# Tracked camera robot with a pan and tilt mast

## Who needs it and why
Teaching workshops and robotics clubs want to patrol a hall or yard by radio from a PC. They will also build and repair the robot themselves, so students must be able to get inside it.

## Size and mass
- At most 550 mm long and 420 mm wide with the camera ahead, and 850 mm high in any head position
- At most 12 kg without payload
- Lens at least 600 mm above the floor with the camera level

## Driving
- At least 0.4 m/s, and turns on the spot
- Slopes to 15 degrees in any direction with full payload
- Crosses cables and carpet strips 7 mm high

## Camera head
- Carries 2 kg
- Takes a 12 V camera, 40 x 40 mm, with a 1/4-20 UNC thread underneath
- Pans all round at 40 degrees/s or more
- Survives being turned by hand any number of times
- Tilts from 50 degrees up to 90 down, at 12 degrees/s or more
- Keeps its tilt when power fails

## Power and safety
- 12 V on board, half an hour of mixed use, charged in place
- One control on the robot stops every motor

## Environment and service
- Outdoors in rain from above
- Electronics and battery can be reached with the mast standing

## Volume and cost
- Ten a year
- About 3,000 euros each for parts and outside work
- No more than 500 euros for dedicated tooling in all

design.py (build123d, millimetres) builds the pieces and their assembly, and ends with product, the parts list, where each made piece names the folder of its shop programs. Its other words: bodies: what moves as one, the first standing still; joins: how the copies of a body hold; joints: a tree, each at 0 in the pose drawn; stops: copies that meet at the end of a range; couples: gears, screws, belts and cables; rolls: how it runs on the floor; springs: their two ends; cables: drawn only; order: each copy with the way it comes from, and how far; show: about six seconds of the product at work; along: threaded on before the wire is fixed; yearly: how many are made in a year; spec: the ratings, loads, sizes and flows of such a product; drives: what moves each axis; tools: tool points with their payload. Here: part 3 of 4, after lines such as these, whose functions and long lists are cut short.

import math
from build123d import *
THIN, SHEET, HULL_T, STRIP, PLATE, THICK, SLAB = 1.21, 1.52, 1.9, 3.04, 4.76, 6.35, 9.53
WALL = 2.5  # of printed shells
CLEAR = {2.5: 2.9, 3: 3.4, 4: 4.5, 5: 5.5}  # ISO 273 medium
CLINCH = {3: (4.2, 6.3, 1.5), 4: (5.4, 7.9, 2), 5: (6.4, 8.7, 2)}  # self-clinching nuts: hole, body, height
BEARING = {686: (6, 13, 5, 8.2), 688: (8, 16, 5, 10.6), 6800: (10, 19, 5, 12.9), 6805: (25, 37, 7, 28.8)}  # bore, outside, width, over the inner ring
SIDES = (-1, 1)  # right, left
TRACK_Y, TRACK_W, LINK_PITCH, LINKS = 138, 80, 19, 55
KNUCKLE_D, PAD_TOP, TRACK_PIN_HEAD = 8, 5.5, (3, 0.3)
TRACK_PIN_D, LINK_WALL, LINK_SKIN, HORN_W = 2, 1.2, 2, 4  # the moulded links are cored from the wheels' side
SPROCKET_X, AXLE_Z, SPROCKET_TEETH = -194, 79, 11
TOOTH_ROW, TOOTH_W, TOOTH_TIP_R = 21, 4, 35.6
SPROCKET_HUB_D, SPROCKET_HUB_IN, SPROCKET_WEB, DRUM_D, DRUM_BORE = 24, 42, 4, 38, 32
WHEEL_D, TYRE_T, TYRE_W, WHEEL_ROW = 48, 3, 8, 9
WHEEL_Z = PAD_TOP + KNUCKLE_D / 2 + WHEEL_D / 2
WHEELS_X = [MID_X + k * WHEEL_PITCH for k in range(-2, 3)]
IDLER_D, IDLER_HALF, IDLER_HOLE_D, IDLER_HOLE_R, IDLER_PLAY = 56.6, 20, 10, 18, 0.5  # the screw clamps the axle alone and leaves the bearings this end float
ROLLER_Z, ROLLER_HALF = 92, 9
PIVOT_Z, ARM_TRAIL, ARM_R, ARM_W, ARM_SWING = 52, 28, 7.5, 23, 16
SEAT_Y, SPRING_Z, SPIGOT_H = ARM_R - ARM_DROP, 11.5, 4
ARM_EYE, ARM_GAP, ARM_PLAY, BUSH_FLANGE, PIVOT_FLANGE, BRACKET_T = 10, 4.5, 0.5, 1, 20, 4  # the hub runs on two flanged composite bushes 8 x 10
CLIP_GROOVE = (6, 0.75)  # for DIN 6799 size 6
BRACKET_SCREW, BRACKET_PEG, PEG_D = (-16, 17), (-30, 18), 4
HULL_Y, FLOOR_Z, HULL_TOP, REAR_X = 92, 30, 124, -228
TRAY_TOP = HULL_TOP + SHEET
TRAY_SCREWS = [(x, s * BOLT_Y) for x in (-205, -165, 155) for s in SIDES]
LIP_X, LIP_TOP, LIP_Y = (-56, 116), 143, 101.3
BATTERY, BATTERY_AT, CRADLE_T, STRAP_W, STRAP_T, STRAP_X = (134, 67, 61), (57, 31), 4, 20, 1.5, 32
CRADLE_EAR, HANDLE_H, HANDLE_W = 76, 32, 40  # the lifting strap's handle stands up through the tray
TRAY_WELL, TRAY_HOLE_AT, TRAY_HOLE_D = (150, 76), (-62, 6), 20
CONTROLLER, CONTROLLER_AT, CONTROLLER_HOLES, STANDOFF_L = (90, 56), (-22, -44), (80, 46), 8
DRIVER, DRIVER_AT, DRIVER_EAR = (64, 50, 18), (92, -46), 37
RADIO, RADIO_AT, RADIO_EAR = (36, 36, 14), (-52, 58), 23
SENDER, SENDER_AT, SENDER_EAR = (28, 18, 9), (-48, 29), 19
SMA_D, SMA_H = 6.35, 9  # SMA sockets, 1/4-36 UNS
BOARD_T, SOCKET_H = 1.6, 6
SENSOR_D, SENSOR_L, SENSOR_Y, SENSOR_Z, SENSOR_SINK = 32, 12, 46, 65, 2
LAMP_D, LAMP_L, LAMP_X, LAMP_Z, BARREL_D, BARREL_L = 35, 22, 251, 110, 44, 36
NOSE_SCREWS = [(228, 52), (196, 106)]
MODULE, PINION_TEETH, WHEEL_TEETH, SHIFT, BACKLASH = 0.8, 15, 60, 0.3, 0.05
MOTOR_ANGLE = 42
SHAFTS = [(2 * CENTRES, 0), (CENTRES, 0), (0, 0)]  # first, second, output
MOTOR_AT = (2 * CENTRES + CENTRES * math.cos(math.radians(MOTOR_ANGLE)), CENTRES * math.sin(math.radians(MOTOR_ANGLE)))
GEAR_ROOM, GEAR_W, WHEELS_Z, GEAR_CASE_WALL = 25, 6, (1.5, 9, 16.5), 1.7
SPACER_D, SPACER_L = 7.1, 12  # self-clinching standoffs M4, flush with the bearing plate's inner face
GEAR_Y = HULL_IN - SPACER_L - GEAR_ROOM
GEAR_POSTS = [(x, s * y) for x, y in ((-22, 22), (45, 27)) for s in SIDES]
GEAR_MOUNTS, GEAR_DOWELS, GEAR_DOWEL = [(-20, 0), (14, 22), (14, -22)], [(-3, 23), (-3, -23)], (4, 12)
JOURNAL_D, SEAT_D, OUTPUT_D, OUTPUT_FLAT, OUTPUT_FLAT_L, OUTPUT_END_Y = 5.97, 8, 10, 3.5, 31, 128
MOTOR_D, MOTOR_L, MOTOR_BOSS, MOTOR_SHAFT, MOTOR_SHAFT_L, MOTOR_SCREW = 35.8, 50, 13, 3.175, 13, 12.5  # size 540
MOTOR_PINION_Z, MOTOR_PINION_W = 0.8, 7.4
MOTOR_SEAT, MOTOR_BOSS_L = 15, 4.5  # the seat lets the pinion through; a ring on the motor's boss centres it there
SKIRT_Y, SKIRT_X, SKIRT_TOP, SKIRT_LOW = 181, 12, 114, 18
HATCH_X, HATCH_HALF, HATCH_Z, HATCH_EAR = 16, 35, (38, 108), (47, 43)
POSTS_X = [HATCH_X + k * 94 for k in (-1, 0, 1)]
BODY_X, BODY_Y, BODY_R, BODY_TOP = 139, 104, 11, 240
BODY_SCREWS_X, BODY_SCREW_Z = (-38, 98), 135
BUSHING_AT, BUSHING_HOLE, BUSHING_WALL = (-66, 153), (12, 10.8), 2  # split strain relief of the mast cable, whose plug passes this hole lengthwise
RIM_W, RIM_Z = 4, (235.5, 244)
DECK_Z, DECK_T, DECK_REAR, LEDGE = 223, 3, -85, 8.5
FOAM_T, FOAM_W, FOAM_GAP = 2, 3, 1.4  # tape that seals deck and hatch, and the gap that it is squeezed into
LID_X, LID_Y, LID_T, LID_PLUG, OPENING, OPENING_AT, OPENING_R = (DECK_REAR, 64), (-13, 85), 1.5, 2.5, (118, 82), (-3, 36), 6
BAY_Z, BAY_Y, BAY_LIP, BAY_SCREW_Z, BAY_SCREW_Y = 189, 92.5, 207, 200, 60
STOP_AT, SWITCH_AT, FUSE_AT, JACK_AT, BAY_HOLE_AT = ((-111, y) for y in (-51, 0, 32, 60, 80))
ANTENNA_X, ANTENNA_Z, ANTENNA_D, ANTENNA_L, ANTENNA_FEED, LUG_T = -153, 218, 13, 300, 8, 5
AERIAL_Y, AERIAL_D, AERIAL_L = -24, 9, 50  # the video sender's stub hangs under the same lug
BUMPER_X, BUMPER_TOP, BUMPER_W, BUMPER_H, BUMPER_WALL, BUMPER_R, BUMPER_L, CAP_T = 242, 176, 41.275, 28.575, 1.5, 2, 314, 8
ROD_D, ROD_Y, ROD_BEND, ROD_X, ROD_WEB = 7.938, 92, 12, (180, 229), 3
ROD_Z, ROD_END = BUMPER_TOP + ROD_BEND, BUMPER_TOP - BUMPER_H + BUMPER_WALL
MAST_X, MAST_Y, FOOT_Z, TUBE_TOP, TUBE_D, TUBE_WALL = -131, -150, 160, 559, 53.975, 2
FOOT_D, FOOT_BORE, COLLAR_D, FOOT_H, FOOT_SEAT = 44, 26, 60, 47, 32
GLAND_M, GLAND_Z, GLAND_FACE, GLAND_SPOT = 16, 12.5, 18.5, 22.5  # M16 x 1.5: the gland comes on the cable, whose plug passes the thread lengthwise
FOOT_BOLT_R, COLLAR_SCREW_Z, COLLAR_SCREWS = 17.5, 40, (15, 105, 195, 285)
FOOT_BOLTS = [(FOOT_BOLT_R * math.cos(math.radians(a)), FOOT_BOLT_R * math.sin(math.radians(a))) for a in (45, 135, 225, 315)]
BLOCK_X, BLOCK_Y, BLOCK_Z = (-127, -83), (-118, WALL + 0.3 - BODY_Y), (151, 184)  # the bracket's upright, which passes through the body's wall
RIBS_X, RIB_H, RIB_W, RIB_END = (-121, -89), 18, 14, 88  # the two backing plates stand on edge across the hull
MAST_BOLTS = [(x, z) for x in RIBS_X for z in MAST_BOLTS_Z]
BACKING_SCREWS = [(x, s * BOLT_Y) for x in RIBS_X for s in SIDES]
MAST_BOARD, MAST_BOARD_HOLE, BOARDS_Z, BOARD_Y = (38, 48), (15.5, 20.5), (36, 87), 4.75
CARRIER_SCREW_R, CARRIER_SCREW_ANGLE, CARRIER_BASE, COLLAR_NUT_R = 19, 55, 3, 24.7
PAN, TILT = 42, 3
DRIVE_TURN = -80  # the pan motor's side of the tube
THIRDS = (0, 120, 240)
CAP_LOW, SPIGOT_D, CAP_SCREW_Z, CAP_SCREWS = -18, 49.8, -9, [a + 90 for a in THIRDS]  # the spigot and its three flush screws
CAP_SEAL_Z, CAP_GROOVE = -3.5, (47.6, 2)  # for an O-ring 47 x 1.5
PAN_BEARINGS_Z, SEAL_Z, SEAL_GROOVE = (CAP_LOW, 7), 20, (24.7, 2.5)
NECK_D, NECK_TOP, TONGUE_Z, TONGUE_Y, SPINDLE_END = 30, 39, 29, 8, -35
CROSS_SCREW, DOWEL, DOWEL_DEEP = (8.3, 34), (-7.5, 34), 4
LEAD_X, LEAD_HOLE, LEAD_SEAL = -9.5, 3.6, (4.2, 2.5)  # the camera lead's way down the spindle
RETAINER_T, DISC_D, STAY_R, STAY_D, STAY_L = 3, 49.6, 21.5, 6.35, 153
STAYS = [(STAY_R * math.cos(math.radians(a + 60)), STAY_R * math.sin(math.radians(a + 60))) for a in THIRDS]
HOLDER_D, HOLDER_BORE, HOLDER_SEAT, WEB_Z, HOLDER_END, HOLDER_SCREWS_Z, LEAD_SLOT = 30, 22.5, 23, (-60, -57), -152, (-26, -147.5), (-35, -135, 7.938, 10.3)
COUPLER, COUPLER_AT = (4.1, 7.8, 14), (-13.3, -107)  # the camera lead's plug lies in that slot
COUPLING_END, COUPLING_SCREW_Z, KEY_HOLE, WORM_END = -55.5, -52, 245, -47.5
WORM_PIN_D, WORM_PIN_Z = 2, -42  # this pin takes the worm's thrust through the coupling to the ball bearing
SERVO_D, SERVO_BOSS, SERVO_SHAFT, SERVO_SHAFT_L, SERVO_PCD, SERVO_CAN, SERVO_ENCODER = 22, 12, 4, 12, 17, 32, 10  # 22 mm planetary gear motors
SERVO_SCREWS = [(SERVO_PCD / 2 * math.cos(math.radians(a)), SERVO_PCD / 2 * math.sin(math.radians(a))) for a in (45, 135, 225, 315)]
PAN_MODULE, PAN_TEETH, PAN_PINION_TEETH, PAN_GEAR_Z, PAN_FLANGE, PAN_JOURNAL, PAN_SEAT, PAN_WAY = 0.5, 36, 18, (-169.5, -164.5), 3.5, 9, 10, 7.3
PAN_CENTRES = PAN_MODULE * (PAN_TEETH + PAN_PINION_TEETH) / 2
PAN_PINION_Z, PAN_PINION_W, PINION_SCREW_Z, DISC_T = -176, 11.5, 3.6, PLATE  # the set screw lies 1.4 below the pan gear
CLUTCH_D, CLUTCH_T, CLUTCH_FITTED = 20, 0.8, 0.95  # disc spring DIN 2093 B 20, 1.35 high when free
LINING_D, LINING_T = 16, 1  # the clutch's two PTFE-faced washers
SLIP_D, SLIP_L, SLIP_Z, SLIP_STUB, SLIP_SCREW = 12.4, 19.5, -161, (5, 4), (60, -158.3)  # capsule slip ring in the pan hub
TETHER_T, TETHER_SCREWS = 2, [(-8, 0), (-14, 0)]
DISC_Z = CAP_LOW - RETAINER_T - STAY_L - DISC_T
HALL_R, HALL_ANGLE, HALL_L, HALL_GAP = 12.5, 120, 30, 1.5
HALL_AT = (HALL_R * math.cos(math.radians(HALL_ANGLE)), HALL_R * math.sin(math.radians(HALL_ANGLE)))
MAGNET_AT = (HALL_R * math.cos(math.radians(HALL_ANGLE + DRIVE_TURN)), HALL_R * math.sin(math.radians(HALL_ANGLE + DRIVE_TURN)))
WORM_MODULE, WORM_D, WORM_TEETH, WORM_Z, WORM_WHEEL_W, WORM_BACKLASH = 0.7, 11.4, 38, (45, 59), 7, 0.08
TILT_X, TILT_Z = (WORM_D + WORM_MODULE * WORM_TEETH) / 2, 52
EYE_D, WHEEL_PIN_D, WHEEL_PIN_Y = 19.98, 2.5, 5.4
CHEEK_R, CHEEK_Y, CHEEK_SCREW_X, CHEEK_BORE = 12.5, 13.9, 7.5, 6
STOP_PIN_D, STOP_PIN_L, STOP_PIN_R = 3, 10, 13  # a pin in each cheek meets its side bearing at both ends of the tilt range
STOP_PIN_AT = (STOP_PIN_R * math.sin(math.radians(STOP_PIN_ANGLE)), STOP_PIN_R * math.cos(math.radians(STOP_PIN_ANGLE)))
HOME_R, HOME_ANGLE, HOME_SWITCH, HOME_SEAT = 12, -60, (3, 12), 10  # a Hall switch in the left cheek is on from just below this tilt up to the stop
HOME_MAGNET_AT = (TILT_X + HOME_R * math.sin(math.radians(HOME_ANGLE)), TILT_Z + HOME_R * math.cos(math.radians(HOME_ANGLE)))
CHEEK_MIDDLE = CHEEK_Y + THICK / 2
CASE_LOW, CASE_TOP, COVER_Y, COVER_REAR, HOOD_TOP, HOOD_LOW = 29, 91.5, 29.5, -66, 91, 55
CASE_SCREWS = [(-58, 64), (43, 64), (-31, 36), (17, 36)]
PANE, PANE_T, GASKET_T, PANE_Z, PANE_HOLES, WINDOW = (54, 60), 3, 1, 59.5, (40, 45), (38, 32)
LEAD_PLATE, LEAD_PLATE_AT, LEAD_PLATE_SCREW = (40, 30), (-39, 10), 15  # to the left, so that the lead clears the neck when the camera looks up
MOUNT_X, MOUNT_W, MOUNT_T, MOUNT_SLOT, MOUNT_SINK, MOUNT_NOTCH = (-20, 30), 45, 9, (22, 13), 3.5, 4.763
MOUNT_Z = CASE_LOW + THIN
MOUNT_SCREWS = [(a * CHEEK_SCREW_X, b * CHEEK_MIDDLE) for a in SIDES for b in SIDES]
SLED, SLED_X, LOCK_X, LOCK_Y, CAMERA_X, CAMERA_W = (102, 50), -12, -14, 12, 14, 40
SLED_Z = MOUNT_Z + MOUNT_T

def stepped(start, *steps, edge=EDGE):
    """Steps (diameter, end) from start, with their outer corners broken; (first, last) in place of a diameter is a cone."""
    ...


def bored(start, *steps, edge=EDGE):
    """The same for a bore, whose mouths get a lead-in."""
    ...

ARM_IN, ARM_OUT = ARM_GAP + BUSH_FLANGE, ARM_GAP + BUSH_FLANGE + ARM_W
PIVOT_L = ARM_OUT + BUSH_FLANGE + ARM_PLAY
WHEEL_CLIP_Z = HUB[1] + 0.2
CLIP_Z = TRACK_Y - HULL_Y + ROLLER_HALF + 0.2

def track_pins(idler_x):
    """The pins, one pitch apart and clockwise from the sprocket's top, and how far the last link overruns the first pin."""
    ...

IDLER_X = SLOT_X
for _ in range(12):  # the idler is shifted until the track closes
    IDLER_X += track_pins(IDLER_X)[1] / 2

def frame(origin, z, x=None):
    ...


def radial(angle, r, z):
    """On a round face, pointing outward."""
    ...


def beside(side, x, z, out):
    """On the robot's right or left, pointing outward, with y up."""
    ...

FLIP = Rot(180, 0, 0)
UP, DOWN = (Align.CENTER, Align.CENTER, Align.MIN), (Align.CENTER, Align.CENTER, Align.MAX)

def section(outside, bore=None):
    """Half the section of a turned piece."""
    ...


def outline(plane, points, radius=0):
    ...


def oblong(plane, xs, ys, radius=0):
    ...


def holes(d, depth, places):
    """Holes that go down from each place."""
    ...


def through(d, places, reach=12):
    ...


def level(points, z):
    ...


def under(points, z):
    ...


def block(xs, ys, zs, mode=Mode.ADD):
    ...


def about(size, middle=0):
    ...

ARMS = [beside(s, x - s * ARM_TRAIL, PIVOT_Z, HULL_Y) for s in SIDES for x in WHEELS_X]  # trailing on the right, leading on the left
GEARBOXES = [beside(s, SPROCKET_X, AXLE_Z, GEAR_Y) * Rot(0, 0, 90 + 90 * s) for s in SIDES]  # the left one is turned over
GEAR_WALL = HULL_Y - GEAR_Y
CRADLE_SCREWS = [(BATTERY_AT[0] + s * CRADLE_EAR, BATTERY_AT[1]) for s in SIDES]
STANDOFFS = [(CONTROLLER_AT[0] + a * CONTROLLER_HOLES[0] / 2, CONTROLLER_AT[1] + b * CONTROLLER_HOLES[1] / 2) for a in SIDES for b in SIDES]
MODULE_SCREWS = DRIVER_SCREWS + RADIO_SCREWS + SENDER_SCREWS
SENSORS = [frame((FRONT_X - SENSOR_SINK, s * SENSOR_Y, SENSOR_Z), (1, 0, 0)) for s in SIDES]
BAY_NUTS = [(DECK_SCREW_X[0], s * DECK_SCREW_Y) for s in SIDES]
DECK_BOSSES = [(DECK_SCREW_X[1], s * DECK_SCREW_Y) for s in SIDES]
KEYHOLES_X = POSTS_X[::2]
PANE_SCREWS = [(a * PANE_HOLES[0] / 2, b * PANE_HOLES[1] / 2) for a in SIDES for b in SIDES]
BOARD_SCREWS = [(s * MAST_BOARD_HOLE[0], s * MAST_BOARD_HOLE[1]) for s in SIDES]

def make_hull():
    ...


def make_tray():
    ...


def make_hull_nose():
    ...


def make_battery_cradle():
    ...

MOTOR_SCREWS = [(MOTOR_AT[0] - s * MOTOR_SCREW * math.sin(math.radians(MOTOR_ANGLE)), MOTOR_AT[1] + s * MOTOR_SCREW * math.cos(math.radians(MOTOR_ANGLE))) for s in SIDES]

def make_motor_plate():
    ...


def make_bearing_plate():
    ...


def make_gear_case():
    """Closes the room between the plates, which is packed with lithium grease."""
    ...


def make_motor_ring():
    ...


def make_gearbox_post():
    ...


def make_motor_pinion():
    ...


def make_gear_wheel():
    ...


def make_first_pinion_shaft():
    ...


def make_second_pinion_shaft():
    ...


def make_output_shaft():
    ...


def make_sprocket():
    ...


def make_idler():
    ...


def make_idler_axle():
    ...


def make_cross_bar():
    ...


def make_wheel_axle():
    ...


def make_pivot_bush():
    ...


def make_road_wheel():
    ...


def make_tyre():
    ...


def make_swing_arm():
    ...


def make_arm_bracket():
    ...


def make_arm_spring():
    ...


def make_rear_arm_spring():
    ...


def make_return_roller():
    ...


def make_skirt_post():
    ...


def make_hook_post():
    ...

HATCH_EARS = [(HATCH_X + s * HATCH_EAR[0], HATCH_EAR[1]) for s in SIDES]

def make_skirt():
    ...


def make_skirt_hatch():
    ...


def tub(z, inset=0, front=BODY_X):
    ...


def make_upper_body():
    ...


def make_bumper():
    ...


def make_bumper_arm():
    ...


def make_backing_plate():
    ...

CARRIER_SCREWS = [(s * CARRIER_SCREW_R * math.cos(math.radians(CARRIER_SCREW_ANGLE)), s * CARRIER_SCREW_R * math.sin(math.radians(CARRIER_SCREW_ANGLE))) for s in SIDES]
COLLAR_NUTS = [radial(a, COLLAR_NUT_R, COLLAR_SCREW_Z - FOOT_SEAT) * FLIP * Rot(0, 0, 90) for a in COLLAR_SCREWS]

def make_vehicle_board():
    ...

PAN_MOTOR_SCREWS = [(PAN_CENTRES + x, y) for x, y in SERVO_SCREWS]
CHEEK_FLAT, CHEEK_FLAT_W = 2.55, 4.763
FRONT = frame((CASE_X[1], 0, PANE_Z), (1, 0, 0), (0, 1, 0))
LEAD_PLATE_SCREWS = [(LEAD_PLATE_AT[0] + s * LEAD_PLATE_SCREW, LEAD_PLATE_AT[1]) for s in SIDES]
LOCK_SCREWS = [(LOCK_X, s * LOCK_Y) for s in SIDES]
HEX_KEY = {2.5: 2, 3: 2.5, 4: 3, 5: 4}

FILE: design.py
def hexagon(flats, z, height, mode=Mode.ADD):
    with BuildSketch(Plane.XY.offset(z)) as shape:
        RegularPolygon(flats / 2, 6, major_radius=False)
    extrude(shape.sketch, height, mode=mode)


def make_cap_screw(m, length):
    with BuildPart() as screw:
        revolve(section(stepped(-length, (m, 0), ({2.5: 4.5, 3: 5.5, 4: 7, 5: 8.5}[m], m - 0.3), (({2.5: 4.5, 3: 5.5, 4: 7, 5: 8.5}[m], 1.65 * m - 0.2), m), edge=0)), Axis.Z)
        hexagon(HEX_KEY[m], 0.45 * m, m, Mode.SUBTRACT)
    return screw.part


def dome_screw(m, length, head, height, point=0):
    with BuildPart() as screw:
        with BuildSketch(Plane.XZ):
            with BuildLine():
                Polyline((0.2 * head, height), (0, height), (0, -length), (m / 2 - (0.4 if point else 0.12) * m, -length), (m / 2, (point or 0.12 * m) - length), (m / 2, 0), (head / 2, 0), (head / 2, 0.2 * height))
                RadiusArc((head / 2, 0.2 * height), (0.2 * head, height), -0.55 * head)
            make_face()
        revolve(axis=Axis.Z)
        if point:
            for turn in (0, 90):
                with Locations(Pos(0, 0, height) * Rot(0, 0, turn)):
                    Box(0.5 * head, 0.12 * head, height, mode=Mode.SUBTRACT)
        else:
            hexagon(HEX_KEY[m] * 0.8, 0.4 * height, height, Mode.SUBTRACT)
    return screw.part


def make_button_screw(m, length):
    return dome_screw(m, length, 1.9 * m, 0.55 * m)


def make_tapping_screw(d, length):
    return dome_screw(d, length, 1.89 * d, 0.83 * d, 0.8 * d)


def make_countersunk_screw(m, length):
    with BuildPart() as screw:
        revolve(section([(m / 2 - 0.3, -length), (m / 2, 0.3 - length), (m / 2, -0.62 * m), (1.12 * m, 0)]), Axis.Z)
        hexagon(HEX_KEY[m] * 0.8, -0.44 * m, m, Mode.SUBTRACT)
    return screw.part


def make_set_screw(m, length):
    with BuildPart() as screw:
        revolve(section([(0.38 * m, -length), (m / 2, 0.12 * m - length), (m / 2, 0)]), Axis.Z)
        hexagon(m / 2, -0.39 * m, m, Mode.SUBTRACT)
    return screw.part


def make_camera_screw():
    with BuildPart() as screw:
        revolve(section(stepped(-6.35, (6.35, 0), (11, 3.4))), Axis.Z)
        hexagon(4, 1, 3, Mode.SUBTRACT)
    return screw.part


def make_nut(m, flats, height):
    with BuildPart() as nut:
        hexagon(flats, 0, height)
        revolve(section([(flats / 2, 0), (flats * 0.6, 0.2 * height), (flats * 0.6, 0.8 * height), (flats / 2, height)]), Axis.Z, mode=Mode.INTERSECT)
        through(m, [Pos(0, 0, 0)])
    return nut.part


def make_ring(bore, outside, height):
    with BuildPart() as ring:
        Cylinder(outside / 2, height, align=UP)
        Cylinder(bore / 2, height, align=UP, mode=Mode.SUBTRACT)
    return ring.part


def make_pin(d, length):
    with BuildPart() as pin:
        revolve(section(stepped(0, (d, length), edge=d / 10)), Axis.Z)
    return pin.part


def make_clinch_nut(m):
    with BuildPart() as nut:
        revolve(section(stepped(-0.9, (CLINCH[m][0], 0), CLINCH[m][1:], edge=0), [(m / 2, -0.9), (m / 2, CLINCH[m][2])]), Axis.Z)
    return nut.part


def make_stud():
    with BuildPart() as stud:
        revolve(section([(2, 0), (2, 9.5), (1.55, 10)]), Axis.Z)
    return stud.part


def make_e_clip():
    with BuildPart() as clip:
        add(make_ring(CLIP_GROOVE[0], 12, 0.7))
        extrude(outline(Plane.XY, [(0, -2.6), (2, -2.6), (7, -3.6), (7, 3.6), (2, 2.6), (0, 2.6)]), 1, mode=Mode.SUBTRACT)
    return clip.part


def make_inner_ring(size):
    bore, _, width, split = BEARING[size]
    with BuildPart() as ring:
        revolve(section(stepped(0, (split, width), edge=0), bored(0, (bore, width), edge=0.2)), Axis.Z)
    return ring.part


def make_outer_ring(size):
    _, outside, width, split = BEARING[size]
    race = outside - 0.5 * (outside - split)
    with BuildPart() as ring:
        revolve(section(stepped(0, (outside, width), edge=0.2), bored(0, (race, 0.3), (split + 0.1, width - 0.3), (race, width), edge=0)), Axis.Z)
    return ring.part


def make_flanged_bush(bore, length, flange):
    with BuildPart() as bush:
        revolve(section([(bore / 2 + 0.8, 1 - length), (bore / 2 + 1, 1.6 - length), (bore / 2 + 1, 0), (flange / 2, 0), (flange / 2, 1)], [(bore / 2 + 0.01, 1 - length), (bore / 2 + 0.01, 0.6), (bore / 2 + 0.4, 1)]), Axis.Z)
    return bush.part


def make_o_ring(bore, cord):
    with BuildPart() as ring:
        Torus((bore + cord) / 2, cord / 2)
    return ring.part


def make_disc_spring():
    with BuildPart() as spring:
        revolve(section([(CLUTCH_D / 2, CLUTCH_FITTED - CLUTCH_T), (CLUTCH_D / 2, CLUTCH_FITTED)], [(5.1, 0), (5.1, CLUTCH_T)]), Axis.Z)
    return spring.part


def make_grommet(hole, bore, outside=None, lip=1.5):
    outside = outside or hole + 3
    with BuildPart() as grommet:
        revolve(section(stepped(-SHEET - lip, (outside, -SHEET), (hole, 0), (outside, lip), edge=0.4), bored(-SHEET - lip, (bore, lip))), Axis.Z)
    return grommet.part


def make_strain_relief():
    (d, flats), head, high, tail, panel, cord = BUSHING_HOLE, 15, 6.4, 9.6, 2.5, 6
    with BuildPart() as bushing:
        revolve(section([(d / 2 - 0.9, -tail), (d / 2 + 0.5, -panel), (d / 2 - 0.1, -panel), (d / 2 - 0.1, 0), (head / 2, 0), (head / 2, high - 0.6), (head / 2 - 0.6, high)], [(cord / 2, -tail), (cord / 2, high)]), Axis.Z)
        for s in SIDES:
            block(about(2 * d), (s * (flats / 2 - 0.1), s * d), (-tail, 0), Mode.SUBTRACT)
            block(about(2 * d), (s * (flats / 2 + 1.2), s * d), (0, high), Mode.SUBTRACT)
        block(about(2 * d), about(0.3), (-tail, 0), Mode.SUBTRACT)  # between its halves
    return bushing.part


def make_cable_tie():
    with BuildPart() as tie:
        Cylinder(2.3, 2.5)
        block((-4.9, -1.3), (-3, 2), about(4.7))
        through(2.6, [Pos(0, 0, 0)])
    return tie.part


def make_gland():
    with BuildPart() as gland:
        revolve(section(stepped(-8, (GLAND_M, 3.5), (15.2, 5.5), (21.2, 19), ((21.2, 20.1), 20.1), ((20.1, 15.2), 25), edge=0)), Axis.Z)
        hexagon(19, 0, 3.5)
        through(8, [Pos(0, 0, 0)], 25)
    return gland.part


# ---- Bought units
def track_places():
    pins = track_pins(IDLER_X)[0]
    return [Location((a.real, a.imag, 0), (0, 0, math.degrees(math.atan2((b - a).imag, (b - a).real)))) for a, b in zip(pins, pins[1:] + pins[:1])]


def make_track():
    r, half, gap, pocket = KNUCKLE_D / 2, TRACK_W / 2, 0.3, TOOTH_W + 2
    cores = [(HORN_W / 2, WHEEL_ROW - LINK_WALL), (WHEEL_ROW + LINK_WALL, TOOTH_ROW - pocket / 2 - LINK_WALL), (TOOTH_ROW + pocket / 2 + LINK_WALL, half - LINK_WALL)]
    with BuildPart() as link:
        extrude(outline(Plane.XY, [(r + gap, -r), (LINK_PITCH - r - gap, -r), (LINK_PITCH - r - gap, r + 0.2), (LINK_PITCH - 0.8, r + 0.2), (LINK_PITCH - 1.4, PAD_TOP), (1.4, PAD_TOP), (0.8, r + 0.2), (r + gap, r + 0.2)]), half, both=True)
        for x, bands in ((0, [(-30.8, -11.2), (11.2, 30.8)]), (LINK_PITCH, [(-half, -31.2), (-10.8, 10.8), (31.2, half)])):
            for low, high in bands:
                with Locations((x, 0, low)):
                    Cylinder(r, high - low, align=UP)
                block((x, LINK_PITCH / 2), about(5), (low, high))
        for s in SIDES:  # pockets for the sprocket's teeth
            block((r, LINK_PITCH - r), (-r, r + 0.2), about(pocket, s * TOOTH_ROW), Mode.SUBTRACT)
            for low, high in cores:  # a rib stays under each row of wheels
                block(about(LINK_PITCH - 2 * (r + gap + LINK_WALL), LINK_PITCH / 2), (-r, PAD_TOP - LINK_SKIN), (s * low, s * high), Mode.SUBTRACT)
        extrude(outline(Plane.XY, [(5, -r), (7.5, -r - 6), (11.5, -r - 6), (14, -r)]), HORN_W / 2, both=True)  # guide horn
        with BuildSketch(Plane.XZ.offset(-PAD_TOP)):  # the tread's grid
            with Locations(*((LINK_PITCH / 2 + (2.6 if k % 2 else -2.6), (k - 5) * 7) for k in range(11))):
                Rectangle(3.6, 4)
        extrude(amount=1, mode=Mode.SUBTRACT)
        through(TRACK_PIN_D + 0.1, [Pos(0, 0, 0)], half)
        with Locations((LINK_PITCH, 0, 0)):
            Cylinder(TRACK_PIN_D / 2, TRACK_W)  # the hinge pin
        with Locations(*(frame((LINK_PITCH, 0, s * half), (0, 0, s)) for s in SIDES)):
            Cylinder(TRACK_PIN_HEAD[0] / 2, TRACK_PIN_HEAD[1], align=UP)
    return Part(Compound([link.part.solid().moved(at) for at in track_places()]).wrapped)


def make_track_motor():
    with BuildPart() as motor:
        revolve(section(stepped(-MOTOR_L - 3, (MOTOR_BOSS, -MOTOR_L), (MOTOR_D - 1, 7 - MOTOR_L), (MOTOR_D, 0), (MOTOR_BOSS, MOTOR_BOSS_L), edge=0.6)), Axis.Z)
        holes(MOTOR_SHAFT + 0.04, 12, [Pos(0, 0, MOTOR_BOSS_L)])
        holes(3, 4.5, level([(0, s * MOTOR_SCREW) for s in SIDES], 0))
        for s in SIDES:
            block(about(3.6), about(0.5, s * 12), (-MOTOR_L - 6, -MOTOR_L))  # terminals
            block(about(4, s * MOTOR_D / 2), about(12), (-18, -8), Mode.SUBTRACT)  # cooling windows
    return motor.part


def make_track_motor_shaft():
    with BuildPart() as shaft:
        revolve(section(stepped(-7.4, (MOTOR_SHAFT, MOTOR_SHAFT_L), edge=0.2)), Axis.Z)
    return shaft.part


def make_gear_motor(gearhead):
    end = -gearhead - SERVO_CAN
    with BuildPart() as motor:
        revolve(section(stepped(end - SERVO_ENCODER, (SERVO_D - 2.2, end), (SERVO_D - 0.1, -gearhead - 0.5), (SERVO_D - 1, -gearhead), (SERVO_D, 0), (SERVO_BOSS, 2))), Axis.Z)
        holes(SERVO_SHAFT + 0.2, 6, [Pos(0, 0, 2)])
        holes(2.5, 4, level(SERVO_SCREWS, 0))
        block(about(4.5, 4.5), about(12), (end - SERVO_ENCODER - 4.5, end))  # six-way socket
        block(about(3, 4.5), about(10.5), (end - SERVO_ENCODER - 4.5, end - SERVO_ENCODER - 1), Mode.SUBTRACT)
    return motor.part


def make_gear_motor_shaft():
    with BuildPart() as shaft:
        revolve(section(stepped(-4, (SERVO_SHAFT, SERVO_SHAFT_L))), Axis.Z)
        block((1.5, 3), about(SERVO_SHAFT), (SERVO_SHAFT_L - 8, SERVO_SHAFT_L), Mode.SUBTRACT)
    return shaft.part


def make_battery():
    with BuildPart() as battery:
        extrude(oblong(Plane.XY, about(BATTERY[0]), about(BATTERY[1]), 2), BATTERY[2])
        fillet(battery.edges().group_by(Axis.Z)[-1], 1.5)
        for s in SIDES:  # 4.8 mm tabs
            block(about(0.8, s * 58), about(4.8), (BATTERY[2], BATTERY[2] + 6))
    return battery.part


def make_strap():
    low, high = STRAP_T + 0.3, CRADLE_T + BATTERY[2]
    with BuildPart() as strap:
        extrude(oblong(Plane.YZ, about(BATTERY[1] + 2 * STRAP_T), (low - STRAP_T, high + STRAP_T), STRAP_T), STRAP_W / 2, both=True)
        block(about(STRAP_W), about(BATTERY[1]), (low, high), Mode.SUBTRACT)
    return strap.part


def make_lifting_strap():
    low, high, half = CRADLE_T, CRADLE_T + BATTERY[2], BATTERY[1] / 2
    loop = [(half, low), (half, high), (HANDLE_W / 2, high + HANDLE_H), (-HANDLE_W / 2, high + HANDLE_H), (-half, high), (-half, low)]
    with BuildPart() as strap:
        with BuildSketch(Plane.YZ):
            Polygon(*loop, align=None)
            offset(amount=STRAP_T)
            Polygon(*loop, align=None, mode=Mode.SUBTRACT)
        extrude(amount=STRAP_W / 2, both=True)
    return strap.part


def make_radio(size, ear):
    """A cased radio with two ears, an SMA socket and a socket for supply and signal."""
    with BuildPart() as radio:
        extrude(oblong(Plane.XY, about(size[0]), about(size[1]), 2), size[2])
        extrude(oblong(Plane.XY, about(2 * ear + 9), about(12), 2), 2)
        with Locations((-size[0] / 4, 0, size[2])):
            Cylinder(SMA_D / 2, SMA_H, align=UP)
        with Locations((size[0] / 4, 0, size[2])):
            Box(5, 10, SOCKET_H, align=UP)
        through(CLEAR[3], level([(s * ear, 0) for s in SIDES], 0))
    return radio.part


def make_module(size, ear):
    """A cased unit with two ears, three terminals and a signal socket."""
    with BuildPart() as module:
        extrude(oblong(Plane.XY, about(size[0]), about(size[1]), 2), size[2])
        extrude(oblong(Plane.XY, about(2 * ear + 9), about(12), 2), 2)
        with Locations(*((k * size[0] / 4, size[1] / 2 - 6, size[2]) for k in (-1, 0, 1))):
            Box(size[0] / 5, 8, SOCKET_H, align=UP)
        with Locations((0, 6 - size[1] / 2, size[2])):
            Box(14, 5, SOCKET_H, align=UP)
        through(CLEAR[3], level([(s * ear, 0) for s in SIDES], 0))
    return module.part

def make_range_sensor():
    with BuildPart() as sensor:
        revolve(section(stepped(-SENSOR_L - 4, (14, -SENSOR_L), (SENSOR_D, 0.5))), Axis.Z)
        holes(SENSOR_D - 4, 1, [Pos(0, 0, 0.5)])
    return sensor.part


def make_headlamp():
    with BuildPart() as lamp:
        revolve(section(stepped(-LAMP_L, (LAMP_D, 0))), Axis.Z)
        holes(LAMP_D - 4, 1.5, [Pos(0, 0, 0)])
    return lamp.part


def make_rim():
    with BuildPart() as rim:
        extrude(tub(RIM_Z[0], -RIM_W), RIM_Z[1] - RIM_Z[0])
        extrude(tub(RIM_Z[0], WALL + RIM_W - 1), RIM_Z[1] - RIM_Z[0], mode=Mode.SUBTRACT)
        fillet(rim.edges().group_by(Axis.Z)[-1], 3.5)
        with BuildSketch(Plane.XY.offset(RIM_Z[0])):
            add(tub(0))
            add(tub(0, WALL), mode=Mode.SUBTRACT)
        extrude(amount=BODY_TOP - RIM_Z[0], mode=Mode.SUBTRACT)
    return rim.part


def make_deck_gasket():
    with BuildPart() as gasket:
        with BuildSketch():
            add(tub(0, WALL + 0.5))
            add(tub(0, WALL + 0.5 + FOAM_W), mode=Mode.SUBTRACT)
            add(oblong(Plane.XY, (-BODY_X, DECK_REAR + 0.3), about(2 * BODY_Y)), mode=Mode.SUBTRACT)
        extrude(amount=FOAM_T)
    return gasket.part


def make_hatch_gasket():
    with BuildPart() as gasket:
        with BuildSketch():
            for out, mode in ((FOAM_T - FOAM_GAP, Mode.ADD), (-FOAM_GAP, Mode.SUBTRACT)):
                RectangleRounded(*(size + 2 * out for size in OPENING), OPENING_R + out, mode=mode)
        extrude(amount=-LID_PLUG)
    return gasket.part


def make_antenna():
    with BuildPart() as antenna:
        revolve(section(stepped(-12, (8, 0), (ANTENNA_D + 2, 14), (ANTENNA_D, ANTENNA_L), edge=0)), Axis.Z)
        fillet(antenna.edges().group_by(Axis.Z)[-1], 2.5)
        with Locations(radial(90, 0, ANTENNA_FEED)):
            Cylinder(SMA_D / 2, ANTENNA_D / 2 + SMA_H, align=UP)
    return antenna.part


def make_video_aerial():
    with BuildPart() as aerial:
        revolve(section(stepped(-LUG_T - SMA_H, (SMA_D, 0), (AERIAL_D, AERIAL_L), edge=0)), Axis.Z)
        fillet(aerial.edges().group_by(Axis.Z)[-1], 2.5)
    return aerial.part


def make_stop_button():
    with BuildPart() as button:
        revolve(section(stepped(-13, (22, 0), (29, 10), (20, 20), (36, 33), ((36, 30), 35.5), ((30, 8), 38), edge=0.5)), Axis.Z)
    return button.part


def make_stop_contacts():
    with BuildPart() as contacts:
        block(about(30), about(30), (-38, -13))
    return contacts.part


def make_fuse_holder():
    with BuildPart() as holder:
        revolve(section(stepped(-32, (4, -26), (11, -9), (12, 0), (15, 3), (12, 12))), Axis.Z)
    return holder.part


def make_main_switch():
    with BuildPart() as switch:
        block(about(29), about(17.5), (-20, 0))
        revolve(section(stepped(0, (12, 11), ((4, 6), 26), ((6, 3), 28), edge=0)), Axis.Z)
        for x in (-9.5, 0):  # 6.3 mm tabs
            block(about(0.8, x), about(6.3), (-28, -20))
    return switch.part


def make_hall_switch():
    with BuildPart() as switch:
        revolve(section(stepped(-HALL_L, (4, 0))), Axis.Z)
    return switch.part


def make_charge_socket():
    with BuildPart() as socket:
        revolve(section(stepped(-13, (6.5, -8), (8, 0), (10, 2), edge=0)), Axis.Z)
        holes(5.6, 9, [Pos(0, 0, 2)])
    return socket.part


def make_socket_cap():
    with BuildPart() as cap:
        revolve(section(stepped(-3, (5.6, 0), (11, 3), edge=0.4), [(1.5, -3), (1.5, 0), (0, 0), (0, 3)]), Axis.Z)
    return cap.part


def make_slip_ring():
    with BuildPart() as case:
        revolve(section(stepped(0, (SLIP_D, SLIP_L))), Axis.Z)
        holes(SLIP_STUB[0] + 0.1, 3.1, [FLIP])
    return case.part


def make_lead_coupler():
    with BuildPart() as coupler:
        Box(*COUPLER)
    return coupler.part


def make_camera():
    with BuildPart() as camera:
        extrude(oblong(Plane.YZ, about(CAMERA_W), (0, CAMERA_W), 3), CAMERA_W / 2, both=True)
        with Locations(frame((CAMERA_W / 2, 0, CAMERA_W / 2), (1, 0, 0))):
            Cylinder(14, 12, align=UP)
        holes(22, 2, [frame((CAMERA_W / 2 + 12, 0, CAMERA_W / 2), (1, 0, 0))])
        block((-CAMERA_W / 2 - 5, 0), about(9), about(5, 28))  # screw plug for video and supply
        holes(6.35, 6, [FLIP])  # 1/4-20 UNC
    return camera.part


# ---- Where every copy stands; a copy comes in along its own z unless the order says otherwise
HOME = [Location()]
UPRIGHT = Location(Plane.XZ)  # for pieces that are drawn as seen from the right
BASE = Pos(MAST_X, MAST_Y, FOOT_Z)
DRIVE, HEAD = (Pos(MAST_X, MAST_Y, TUBE_TOP) * Rot(0, 0, turn) for turn in (DRIVE_TURN, PAN))
WORM_AXIS = HEAD * Rot(0, 0, -WORM_TEETH * TILT)
CASE = HEAD * Pos(TILT_X, 0, TILT_Z) * Rot(0, TILT, 0)
WHEELS = [beside(s, x, WHEEL_Z, TRACK_Y) for s in SIDES for x in WHEELS_X]
SPROCKETS, IDLERS = ([beside(s, x, AXLE_Z, TRACK_Y) for s in SIDES] for x in (SPROCKET_X, IDLER_X))
IDLER_AXLES = [beside(s, IDLER_X, AXLE_Z, HULL_Y) for s in SIDES]
POSTS = [beside(s, x, ROLLER_Z, HULL_Y) for s in SIDES for x in POSTS_X]
MOTORS = [at * Pos(*MOTOR_AT, -PLATE) * Rot(0, 0, MOTOR_ANGLE) for at in GEARBOXES]
CRADLE = Pos(*BATTERY_AT, FLOOR_Z + HULL_T)
MAST_BOARDS = [BASE * beside(s, 0, FOOT_SEAT + z, BOARD_Y) for z in BOARDS_Z for s in SIDES]
PAN_MOTOR = DRIVE * Pos(PAN_CENTRES, 0, DISC_Z)
PINION_TURN = (DRIVE_TURN + 180 / PAN_TEETH - PAN) * PAN_TEETH / PAN_PINION_TEETH - 2 * 360 / PAN_PINION_TEETH  # in mesh, with its set screw between two motor screws
PAN_PINION_AT = DRIVE * Pos(PAN_CENTRES, 0, PAN_PINION_Z) * Rot(0, 0, PINION_TURN)
BUMPER_Z = BUMPER_TOP - BUMPER_H / 2
SPRING_FOOT = frame((-ARM_TRAIL, SEAT_Y, SPRING_Z), (0, 1, 0))
SKIRT_OUT, SLED_TOP, BEARING_OUT = SKIRT_Y + SHEET, SLED_Z + HULL_T, TONGUE_Y + PLATE
GAP = 180 / WHEEL_TEETH


def on(frames, *places):
    return [base * at for base in (frames if isinstance(frames, list) else [frames]) for at in places]


def up(z):
    return Pos(0, 0, z)


def down(z):
    return Pos(0, 0, z) * FLIP


def sideways(out, t, x=0):
    """A flat piece of thickness t on each side, its inner face at out."""
    return [Pos(x, y, 0) * UPRIGHT for y in (-out, out + t)]


AT = {
    # hull and suspension
    "Hull": HOME,
    "Pivot nut": on(ARMS, down(-HULL_T)),
    "Bracket nut": on(ARMS, *under([BRACKET_SCREW], -HULL_T)),
    "Flange nut": under(TRAY_SCREWS + BACKING_SCREWS, HULL_TOP - HULL_T) + under(CRADLE_SCREWS, FLOOR_Z),
    "Arm bracket": ARMS,
    "Bracket screw": on(ARMS, Pos(*BRACKET_SCREW, BRACKET_T)),
    "Arm spring": on([at for k, at in enumerate(ARMS) if k % len(WHEELS_X)], SPRING_FOOT),
    "Rear arm spring": on(ARMS[::len(WHEELS_X)], SPRING_FOOT),
    "Swing arm": on(ARMS, up(ARM_IN)),
    "Arm bush": on(ARMS, down(ARM_IN), up(ARM_OUT)),
    "Pivot bush": ARMS,
    "Pivot washer": on(ARMS, up(PIVOT_L)),
    "Pivot screw": on(ARMS, up(PIVOT_L + 1)),
    "Wheel axle": WHEELS,
    "Road wheel": WHEELS,
    "Tyre": on(WHEELS, down(-WHEEL_ROW), up(WHEEL_ROW)),
    "Wheel clip": on(WHEELS, up(WHEEL_CLIP_Z) * Rot(0, 0, 90)),
    # gearboxes
    "Motor plate": GEARBOXES,
    "Motor plate bush": on(GEARBOXES, *level(SHAFTS, 0)),
    "Track motor": MOTORS,
    "Track motor shaft": MOTORS,
    "Motor ring": MOTORS,
    "Track motor screw": on(GEARBOXES, *level(MOTOR_SCREWS, 0)),
    "Motor pinion": on(MOTORS, up(PLATE + MOTOR_PINION_Z) * Rot(0, 0, 180)),
    "First pinion shaft": on(GEARBOXES, Pos(*SHAFTS[0]) * Rot(0, 0, 180)),
    "Second pinion shaft": on(GEARBOXES, Pos(*SHAFTS[1]) * Rot(0, 0, 180)),
    "Output shaft": on(SPROCKETS, up(GEAR_Y - TRACK_Y)),
    "Gear wheel": on(GEARBOXES, *(Pos(*at, z) * Rot(0, 0, mate + GAP) for at, z, mate in zip(SHAFTS, WHEELS_Z, (MOTOR_ANGLE, 0, 0)))),
    "Gearbox post": on(GEARBOXES, *level(GEAR_POSTS, 0)),
    "Inner post screw": on(GEARBOXES, *under(GEAR_POSTS, -PLATE)),
    "Gear case": GEARBOXES,
    "Bearing plate": on(GEARBOXES, up(GEAR_ROOM)),
    "Bearing plate bush": on(GEARBOXES, *under(SHAFTS[:2], GEAR_ROOM)),
    "Output bearing outer ring": on(GEARBOXES, up(GEAR_ROOM)),
    "Output bearing inner ring": on(GEARBOXES, up(GEAR_ROOM)),
    "Outer post screw": on(GEARBOXES, *level(GEAR_POSTS, GEAR_ROOM + THICK)),
    "Gearbox spacer": on(GEARBOXES, *level(GEAR_MOUNTS, GEAR_ROOM)),
    "Gearbox dowel": on(GEARBOXES, *level(GEAR_DOWELS, GEAR_WALL + 0.5 - GEAR_DOWEL[1])),
    "Gearbox screw": on(GEARBOXES, *level(GEAR_MOUNTS, GEAR_WALL)),
    # sprockets, idlers, skirts and tracks
    "Sprocket": SPROCKETS,
    "Sprocket washer": on(SPROCKETS, up(OUTPUT_END_Y - TRACK_Y + SPROCKET_WEB)),
    "Sprocket screw": on(SPROCKETS, up(OUTPUT_END_Y - TRACK_Y + SPROCKET_WEB + 0.8)),
    "Idler axle": IDLER_AXLES,
    "Cross bar": [beside(1, IDLER_X, AXLE_Z, 0)],
    "Idler": IDLERS,
    "Idler bearing outer ring": on(IDLERS, down(5 - IDLER_HALF), up(IDLER_HALF - 5)),
    "Idler bearing inner ring": on(IDLERS, down(5 - IDLER_HALF), up(IDLER_HALF - 5)),
    "Idler washer": on(IDLERS, up(IDLER_HALF + IDLER_PLAY)),
    "Idler screw": on(IDLERS, up(IDLER_HALF + IDLER_PLAY + 1)),
    "Skirt": sideways(SKIRT_Y, SHEET),
    "Skirt stud": [beside(s, x, ROLLER_Z, SKIRT_OUT) * FLIP for s in SIDES for x in KEYHOLES_X],
    "Skirt nut": [beside(s, x, z, SKIRT_Y) * FLIP for s in SIDES for x, z in HATCH_EARS],
    "Skirt hatch": sideways(SKIRT_OUT, SHEET, HATCH_X),
    "Hatch ear screw": [beside(s, x, z, SKIRT_OUT + SHEET) for s in SIDES for x, z in HATCH_EARS],
    "Hatch screw": [beside(s, HATCH_X, ROLLER_Z, SKIRT_OUT + SHEET) for s in SIDES],
    "Skirt post": POSTS[1::3],
    "Hook post": [beside(s, x, ROLLER_Z, HULL_Y) for s in SIDES for x in KEYHOLES_X],
    "Return roller": on(POSTS, up(TRACK_Y - HULL_Y)),
    "Roller clip": on(POSTS, up(CLIP_Z)),
    "Skirt post screw": on(POSTS[1::3], down(-HULL_T)),
    "Track": [Pos(0, s * TRACK_Y, 0) * UPRIGHT for s in SIDES],
    # nose, battery and tray
    "Hull nose": HOME,
    "Range sensor": SENSORS,
    "Headlamp": [frame((LAMP_X, 0, LAMP_Z), (1, 0, 0))],
    "Nose screw": [beside(s, x, z, HULL_Y) for s in SIDES for x, z in NOSE_SCREWS],
    "Battery cradle": [CRADLE],
    "Cradle screw": level(CRADLE_SCREWS, FLOOR_Z + HULL_T + CRADLE_T),
    "Battery": on(CRADLE, up(CRADLE_T)),
    "Battery strap": on(CRADLE, *(Pos(s * STRAP_X, 0, 0) for s in SIDES)),
    "Lifting strap": [CRADLE],
    "Tray": HOME,
    "Tray nut": under(MODULE_SCREWS, HULL_TOP),
    "Lip nut": [beside(s, x, BODY_SCREW_Z, LIP_Y - SHEET) * FLIP for s in SIDES for x in BODY_SCREWS_X],
    "Tray grommet": level([TRAY_HOLE_AT], TRAY_TOP),
    "Standoff": level(STANDOFFS, HULL_TOP),
    "Vehicle board": level([CONTROLLER_AT], HULL_TOP + STANDOFF_L),
    "Track driver": level([DRIVER_AT], TRAY_TOP),
    "Radio modem": level([RADIO_AT], TRAY_TOP),
    "Video sender": level([SENDER_AT], TRAY_TOP),
    "Electronics screw": level(STANDOFFS, HULL_TOP + STANDOFF_L + BOARD_T) + level(MODULE_SCREWS, TRAY_TOP + 2),
    "Tray screw": level(TRAY_SCREWS, TRAY_TOP),
    "Backing plate": [frame((x, 0, 0), (1, 0, 0), (0, 1, 0)) for x in RIBS_X],
    "Backing plate screw": level(BACKING_SCREWS, TRAY_TOP + RIB_H),
    # upper body
    "Upper body": HOME,
    "Body screw": [beside(s, x, BODY_SCREW_Z, BODY_Y) for s in SIDES for x in BODY_SCREWS_X],
    "Strain relief": [beside(-1, *BUSHING_AT, BODY_Y)],
    "Antenna": [Pos(ANTENNA_X, 0, ANTENNA_Z)],
    "Antenna nut": under([(ANTENNA_X, 0)], ANTENNA_Z - LUG_T),
    "Video aerial": under([(ANTENNA_X, AERIAL_Y)], ANTENNA_Z - LUG_T),
    "Video aerial nut": level([(ANTENNA_X, AERIAL_Y)], ANTENNA_Z),
    "Bumper arm": [Pos(ROD_X[0], s * ROD_Y, ROD_Z) for s in SIDES],
    "Bumper arm screw": [frame((ROD_X[0] - 4, s * ROD_Y, ROD_Z), (-1, 0, 0)) for s in SIDES],
    "Bumper": [Pos(BUMPER_X, 0, BUMPER_Z)],
    "Bumper cap": [beside(s, BUMPER_X, BUMPER_Z, BUMPER_L / 2) for s in SIDES],
    "Bumper screw": under([(ROD_X[1], s * ROD_Y) for s in SIDES], BUMPER_TOP - BUMPER_H),
    "Switch panel": HOME,
    "Panel nut": under(BAY_NUTS, DECK_Z - SHEET) + [frame((WALL + SHEET - BODY_X, s * BAY_SCREW_Y, BAY_SCREW_Z), (1, 0, 0)) for s in SIDES],
    "Stop button": level([STOP_AT], BAY_Z),
    "Stop button nut": under([STOP_AT], BAY_Z - SHEET),
    "Stop contacts": level([STOP_AT], BAY_Z),
    "Fuse holder": level([FUSE_AT], BAY_Z),
    "Main switch": level([SWITCH_AT], BAY_Z - SHEET),
    "Switch nut": under([FUSE_AT], BAY_Z - SHEET) + level([SWITCH_AT], BAY_Z),
    "Charge socket": level([JACK_AT], BAY_Z),
    "Charge socket nut": under([JACK_AT], BAY_Z - SHEET),
    "Socket cap": level([JACK_AT], BAY_Z + 2),
    "Panel grommet": level([BAY_HOLE_AT], BAY_Z),
    "Panel screw": [frame((-BODY_X, s * BAY_SCREW_Y, BAY_SCREW_Z), (-1, 0, 0)) for s in SIDES],
    "Deck gasket": [up(DECK_Z - FOAM_GAP)],
    "Deck": [up(DECK_Z)],
    "Deck hatch": [up(DECK_Z + DECK_T)],
    "Hatch gasket": level([OPENING_AT], DECK_Z + DECK_T),
    "Rear deck screw": level(BAY_NUTS[:1], DECK_Z + DECK_T) + level(BAY_NUTS[1:], DECK_Z + DECK_T + LID_T),
    "Front deck screw": level(DECK_BOSSES, DECK_Z + DECK_T),
    "Rim": HOME,
    # mast
    "Mast bracket": HOME,
    "Mast bolt": [frame((x, BLOCK_Y[1] + RIB_W, z), (0, 1, 0)) for x, z in MAST_BOLTS],
    "Mast foot": [BASE],
    "Foot bolt": on(BASE, *under(FOOT_BOLTS, BLOCK_Z[0] - FOOT_Z)),
    "Gland": on(BASE, radial(0, GLAND_FACE, GLAND_Z)),
    "Board carrier": on(BASE, up(FOOT_SEAT)),
    "Collar nut": on(BASE * up(FOOT_SEAT), *COLLAR_NUTS),
    "Carrier screw": on(BASE, *level(CARRIER_SCREWS, FOOT_SEAT + CARRIER_BASE)),
    "Supply board": MAST_BOARDS[:1],
    "Interface board": MAST_BOARDS[1:2],
    "Driver board": MAST_BOARDS[2:3],
    "Processor board": MAST_BOARDS[3:],
    "Board screw": on(MAST_BOARDS, *level(BOARD_SCREWS, BOARD_T)),
    "Mast tube": on(BASE, up(FOOT_SEAT)),
    "Collar washer": on(BASE, *(radial(a, COLLAR_D / 2, COLLAR_SCREW_Z) for a in COLLAR_SCREWS)),
    "Collar screw": on(BASE, *(radial(a, COLLAR_D / 2 + 0.8, COLLAR_SCREW_Z) for a in COLLAR_SCREWS)),
    # pan drive
    "Mast cap": [DRIVE],
    "Cap seal": on(DRIVE, up(CAP_SEAL_Z)),
    "Cap screw": on(DRIVE, *(radial(a, TUBE_D / 2 - 0.1, CAP_SCREW_Z) for a in CAP_SCREWS)),
    "Pan bearing outer ring": on(DRIVE, *(down(z + BEARING[6805][2]) for z in PAN_BEARINGS_Z)),
    "Pan bearing inner ring": on(HEAD, *(down(z + BEARING[6805][2]) for z in PAN_BEARINGS_Z)),
    "Spacer bush": on(DRIVE, down(PAN_BEARINGS_Z[1])),
    "Bearing retainer": on(DRIVE, up(CAP_LOW - RETAINER_T)),
    "Drive stay": on(DRIVE, *level(STAYS, DISC_Z + DISC_T)),
    "Pan motor holder": on(DRIVE, up(DISC_Z)),
    "Stay screw": on(DRIVE, *under(STAYS, DISC_Z)),
    "Pan motor": [PAN_MOTOR],
    "Pan motor shaft": [PAN_MOTOR * Rot(0, 0, PINION_TURN)],
    "Pan motor screw": on(DRIVE, *level(PAN_MOTOR_SCREWS, DISC_Z + DISC_T)),
    "Pan pinion": [PAN_PINION_AT],
    "Pinion set screw": on(PAN_PINION_AT, radial(0, 4.5, PINION_SCREW_Z)),
    "Hall switch": on(DRIVE, Pos(*HALL_AT, HOLDER_END - PAN_FLANGE - HALL_GAP)),
    "Hall switch nut": on(DRIVE, *under([HALL_AT], DISC_Z)),
    "Pan hub": [HEAD],
    "Slip ring": on(HEAD, up(SLIP_Z)),
    "Slip ring rotor": on(DRIVE, up(SLIP_Z - SLIP_STUB[1])),
    "Slip ring set screw": on(HEAD, radial(SLIP_SCREW[0], SLIP_D / 2 + 3, SLIP_SCREW[1])),
    "Slip ring tether": on(DRIVE, up(DISC_Z)),
    "Tether screw": on(DRIVE, *under(TETHER_SCREWS, DISC_Z - TETHER_T)),
    "Lead coupler": on(HEAD, Pos(COUPLER_AT[0], 0, COUPLER_AT[1])),
    "Clutch spring": on(HEAD, up(PAN_GEAR_Z[1] + LINING_T)),
    "Clutch washer": on(HEAD, down(PAN_GEAR_Z[1] + LINING_T), down(PAN_GEAR_Z[0])),
    "Pan gear": [HEAD],
    "Clutch nut": on(HEAD, down(PAN_GEAR_Z[0] - LINING_T)),
    "Index magnet": on(HEAD, *under([MAGNET_AT], HOLDER_END - PAN_FLANGE + 2)),
    "Spindle": [HEAD],
    "Spindle seal": on(HEAD, up(SEAL_Z)),
    "Lead seal": on(HEAD, Pos(LEAD_X, 0, NECK_TOP - LEAD_SEAL[1])),
    # tilt drive
    "Worm bush": on(HEAD, up(NECK_TOP)),
    "Worm bearing outer ring": on(HEAD, down(SPINDLE_END + BEARING[686][2])),
    "Worm bearing inner ring": on(HEAD, down(SPINDLE_END + BEARING[686][2])),
    "Worm": [WORM_AXIS],
    "Coupling": [WORM_AXIS],
    "Motor set screw": on(WORM_AXIS, radial(0, 5.5, COUPLING_SCREW_Z)),
    "Worm pin": on(WORM_AXIS, radial(0, -6, WORM_PIN_Z)),
    "Tilt motor holder": [HEAD],
    "Holder screw": on(HEAD, *(radial(a, HOLDER_D / 2 - 0.1, z) for z in HOLDER_SCREWS_Z for a in THIRDS)),
    "Tilt motor": on(HEAD, up(WEB_Z[0])),
    "Tilt motor shaft": on(WORM_AXIS, up(WEB_Z[0])),
    "Tilt motor screw": on(HEAD, *level(SERVO_SCREWS, WEB_Z[1])),
    "Dowel": on(HEAD, *(beside(s, *DOWEL, TONGUE_Y - DOWEL_DEEP) for s in SIDES)),
    "Right side bearing": on(HEAD, sideways(TONGUE_Y, PLATE)[0]),
    "Left side bearing": on(HEAD, sideways(TONGUE_Y, PLATE)[1]),
    "Tilt magnet": on(HEAD, beside(1, *HOME_MAGNET_AT, BEARING_OUT - 2)),
    "Cross screw": on(HEAD, beside(1, *CROSS_SCREW, BEARING_OUT)),
    "Tilt bush": on(HEAD, *(beside(s, TILT_X, TILT_Z, BEARING_OUT) for s in SIDES)),
    "Worm wheel": on(CASE, UPRIGHT),
    "Tilt shaft": on(CASE, UPRIGHT),
    "Wheel pin": on(CASE * UPRIGHT, radial(90, -6, WHEEL_PIN_Y)),
    "Cheek": on(CASE, *(Pos(0, s * CHEEK_MIDDLE, 0) * UPRIGHT for s in SIDES)),
    "Stop pin": on(CASE, *(beside(s, *STOP_PIN_AT, CHEEK_Y + THICK - STOP_PIN_L) for s in SIDES)),
    "Tilt switch": on(CASE, Pos(0, CHEEK_MIDDLE, HOME_SEAT)),
    "Switch sleeve": on(CASE, Pos(0, CHEEK_MIDDLE, HOME_SEAT + HOME_SWITCH[1])),
    "Cheek set screw": on(CASE, *(frame((-CHEEK_FLAT - 10, s * CHEEK_MIDDLE, 0), (-1, 0, 0)) for s in SIDES)),
    "Cheek washer": on(CASE, *(beside(s, 0, 0, CHEEK_Y + THICK) for s in SIDES)),
    "Cheek nut": on(CASE, *(beside(s, 0, 0, CHEEK_Y + THICK + 1) for s in SIDES)),
    # camera housing
    "Inner housing": [CASE],
    "Pane gasket": on(CASE, FRONT),
    "Pane": on(CASE * FRONT, up(GASKET_T)),
    "Pane retainer": on(CASE * FRONT, up(GASKET_T + PANE_T)),
    "Pane screw": on(CASE * FRONT, *level(PANE_SCREWS, GASKET_T + PANE_T + THIN)),
    "Pane nut": on(CASE * FRONT, *under(PANE_SCREWS, -THIN)),
    "Connector plate": on(CASE, *under([LEAD_PLATE_AT], CASE_LOW)),
    "Lead grommet": on(CASE, *under([LEAD_PLATE_AT], CASE_LOW - SHEET)),
    "Lead tie": on(CASE, *level([LEAD_PLATE_AT], CASE_LOW + 3.85)),
    "Connector plate screw": on(CASE, *under(LEAD_PLATE_SCREWS, CASE_LOW - SHEET)),
    "Housing mount": on(CASE, up(MOUNT_Z)),
    "Mount screw": on(CASE, *level(MOUNT_SCREWS, SLED_Z - MOUNT_SINK)),
    "Camera holder": on(CASE, up(SLED_Z)),
    "Camera": on(CASE, Pos(CAMERA_X, 0, SLED_TOP)),
    "Camera screw": on(CASE, *under([(CAMERA_X, 0)], SLED_Z)),
    "Camera lock": on(CASE, Pos(LOCK_X, 0, SLED_TOP)),
    "Lock screw": on(CASE, *level(LOCK_SCREWS, SLED_TOP + STRIP)),
    "Housing cover": [CASE],
    "Cover screw": on(CASE, *(beside(s, x, z, COVER_Y) for s in SIDES for x, z in CASE_SCREWS)),
}


def placed(name, piece):
    return [at * piece for at in AT[name]]


if __name__ == "__main__":
    assembly = Compound(children=[
        *placed("Hull", make_hull()),  # Hull
        *placed("Pivot nut", make_clinch_nut(5)),  # Pivot nut
        *placed("Bracket nut", make_clinch_nut(4)),  # Bracket nut
        *placed("Flange nut", make_clinch_nut(4)),  # Flange nut
        *placed("Arm bracket", make_arm_bracket()),  # Arm bracket
        *placed("Bracket screw", make_button_screw(4, 10)),  # Bracket screw
        *placed("Arm spring", make_arm_spring()),  # Arm spring
        *placed("Rear arm spring", make_rear_arm_spring()),  # Rear arm spring
        *placed("Swing arm", make_swing_arm()),  # Swing arm
        *placed("Arm bush", make_flanged_bush(8, 5.5, 15)),  # Arm bush
        *placed("Pivot bush", make_pivot_bush()),  # Pivot bush
        *placed("Pivot washer", make_ring(5.3, 15, 1)),  # Pivot washer
        *placed("Pivot screw", make_button_screw(5, 35)),  # Pivot screw
        *placed("Wheel axle", make_wheel_axle()),  # Wheel axle
        *placed("Road wheel", make_road_wheel()),  # Road wheel
        *placed("Tyre", make_tyre()),  # Tyre
        *placed("Wheel clip", make_e_clip()),  # Wheel clip
        *placed("Motor plate", make_motor_plate()),  # Motor plate
        *placed("Motor plate bush", make_flanged_bush(6, 4, 12)),  # Motor plate bush
        *placed("Track motor", make_track_motor()),  # Track motor
        *placed("Track motor shaft", make_track_motor_shaft()),  # Track motor shaft
        *placed("Motor ring", make_motor_ring()),  # Motor ring
        *placed("Track motor screw", make_countersunk_screw(3, 8)),  # Track motor screw
        *placed("Motor pinion", make_motor_pinion()),  # Motor pinion
        *placed("First pinion shaft", make_first_pinion_shaft()),  # First pinion shaft
        *placed("Second pinion shaft", make_second_pinion_shaft()),  # Second pinion shaft
        *placed("Output shaft", make_output_shaft()),  # Output shaft
        *placed("Gear wheel", make_gear_wheel()),  # Gear wheel
        *placed("Gearbox post", make_gearbox_post()),  # Gearbox post
        *placed("Inner post screw", make_button_screw(4, 10)),  # Inner post screw
        *placed("Gear case", make_gear_case()),  # Gear case
        *placed("Bearing plate", make_bearing_plate()),  # Bearing plate
        *placed("Bearing plate bush", make_flanged_bush(6, 4, 12)),  # Bearing plate bush
        *placed("Output bearing outer ring", make_outer_ring(6800)),  # Output bearing outer ring
        *placed("Output bearing inner ring", make_inner_ring(6800)),  # Output bearing inner ring
        *placed("Outer post screw", make_button_screw(4, 10)),  # Outer post screw
        *placed("Gearbox spacer", make_ring(4, SPACER_D, SPACER_L)),  # Gearbox spacer
        *placed("Gearbox dowel", make_pin(*GEAR_DOWEL)),  # Gearbox dowel
        *placed("Gearbox screw", make_button_screw(4, 12)),  # Gearbox screw
        *placed("Sprocket", make_sprocket()),  # Sprocket
        *placed("Sprocket washer", make_ring(4.3, 9, 0.8)),  # Sprocket washer
        *placed("Sprocket screw", make_cap_screw(4, 16)),  # Sprocket screw
        *placed("Idler axle", make_idler_axle()),  # Idler axle
        *placed("Cross bar", make_cross_bar()),  # Cross bar
        *placed("Idler", make_idler()),  # Idler
        *placed("Idler bearing outer ring", make_outer_ring(688)),  # Idler bearing outer ring
        *placed("Idler bearing inner ring", make_inner_ring(688)),  # Idler bearing inner ring
        *placed("Idler washer", make_ring(5.3, 10, 1)),  # Idler washer
        *placed("Idler screw", make_cap_screw(5, 80)),  # Idler screw
        *placed("Skirt", make_skirt()),  # Skirt
        *placed("Skirt stud", make_stud()),  # Skirt stud
        *placed("Skirt nut", make_clinch_nut(3)),  # Skirt nut
        *placed("Skirt hatch", make_skirt_hatch()),  # Skirt hatch
        *placed("Hatch ear screw", make_button_screw(3, 6)),  # Hatch ear screw
        *placed("Hatch screw", make_button_screw(4, 12)),  # Hatch screw
        *placed("Skirt post", make_skirt_post()),  # Skirt post
        *placed("Hook post", make_hook_post()),  # Hook post
        *placed("Return roller", make_return_roller()),  # Return roller
        *placed("Roller clip", make_e_clip()),  # Roller clip
        *placed("Skirt post screw", make_button_screw(4, 10)),  # Skirt post screw
        *placed("Track", make_track()),  # Track
        *placed("Hull nose", make_hull_nose()),  # Hull nose
        *placed("Range sensor", make_range_sensor()),  # Range sensor
        *placed("Headlamp", make_headlamp()),  # Headlamp
        *placed("Nose screw", make_tapping_screw(3.5, 13)),  # Nose screw

        *placed("Battery cradle", make_battery_cradle()),  # Battery cradle
        *placed("Cradle screw", make_button_screw(4, 8)),  # Cradle screw
        *placed("Battery", make_battery()),  # Battery
        *placed("Battery strap", make_strap()),  # Battery strap
        *placed("Lifting strap", make_lifting_strap()),  # Lifting strap
        *placed("Tray", make_tray()),  # Tray
        *placed("Tray nut", make_clinch_nut(3)),  # Tray nut
        *placed("Lip nut", make_clinch_nut(4)),  # Lip nut
        *placed("Tray grommet", make_grommet(TRAY_HOLE_D, 15, 25, 2)),  # Tray grommet
        *placed("Standoff", make_ring(3, CLINCH[3][0], STANDOFF_L)),  # Standoff
        *placed("Vehicle board", make_vehicle_board()),  # Vehicle board
        *placed("Track driver", make_module(DRIVER, DRIVER_EAR)),  # Track driver
        *placed("Radio modem", make_radio(RADIO, RADIO_EAR)),  # Radio modem
        *placed("Video sender", make_radio(SENDER, SENDER_EAR)),  # Video sender
        *placed("Electronics screw", make_button_screw(3, 6)),  # Electronics screw
        *placed("Tray screw", make_button_screw(4, 8)),  # Tray screw
        *placed("Backing plate", make_backing_plate()),  # Backing plate
        *placed("Backing plate screw", make_cap_screw(4, 25)),  # Backing plate screw
        *placed("Upper body", make_upper_body()),  # Upper body
        *placed("Body screw", make_button_screw(4, 8)),  # Body screw
        *placed("Strain relief", make_strain_relief()),  # Strain relief
        *placed("Antenna", make_antenna()),  # Antenna
        *placed("Antenna nut", make_nut(8, 13, 4)),  # Antenna nut
        *placed("Video aerial", make_video_aerial()),  # Video aerial
        *placed("Video aerial nut", make_nut(SMA_D, 8, 2)),  # Video aerial nut
        *placed("Bumper arm", make_bumper_arm()),  # Bumper arm
        *placed("Bumper arm screw", make_cap_screw(5, 12)),  # Bumper arm screw
        *placed("Bumper", make_bumper()),  # Bumper
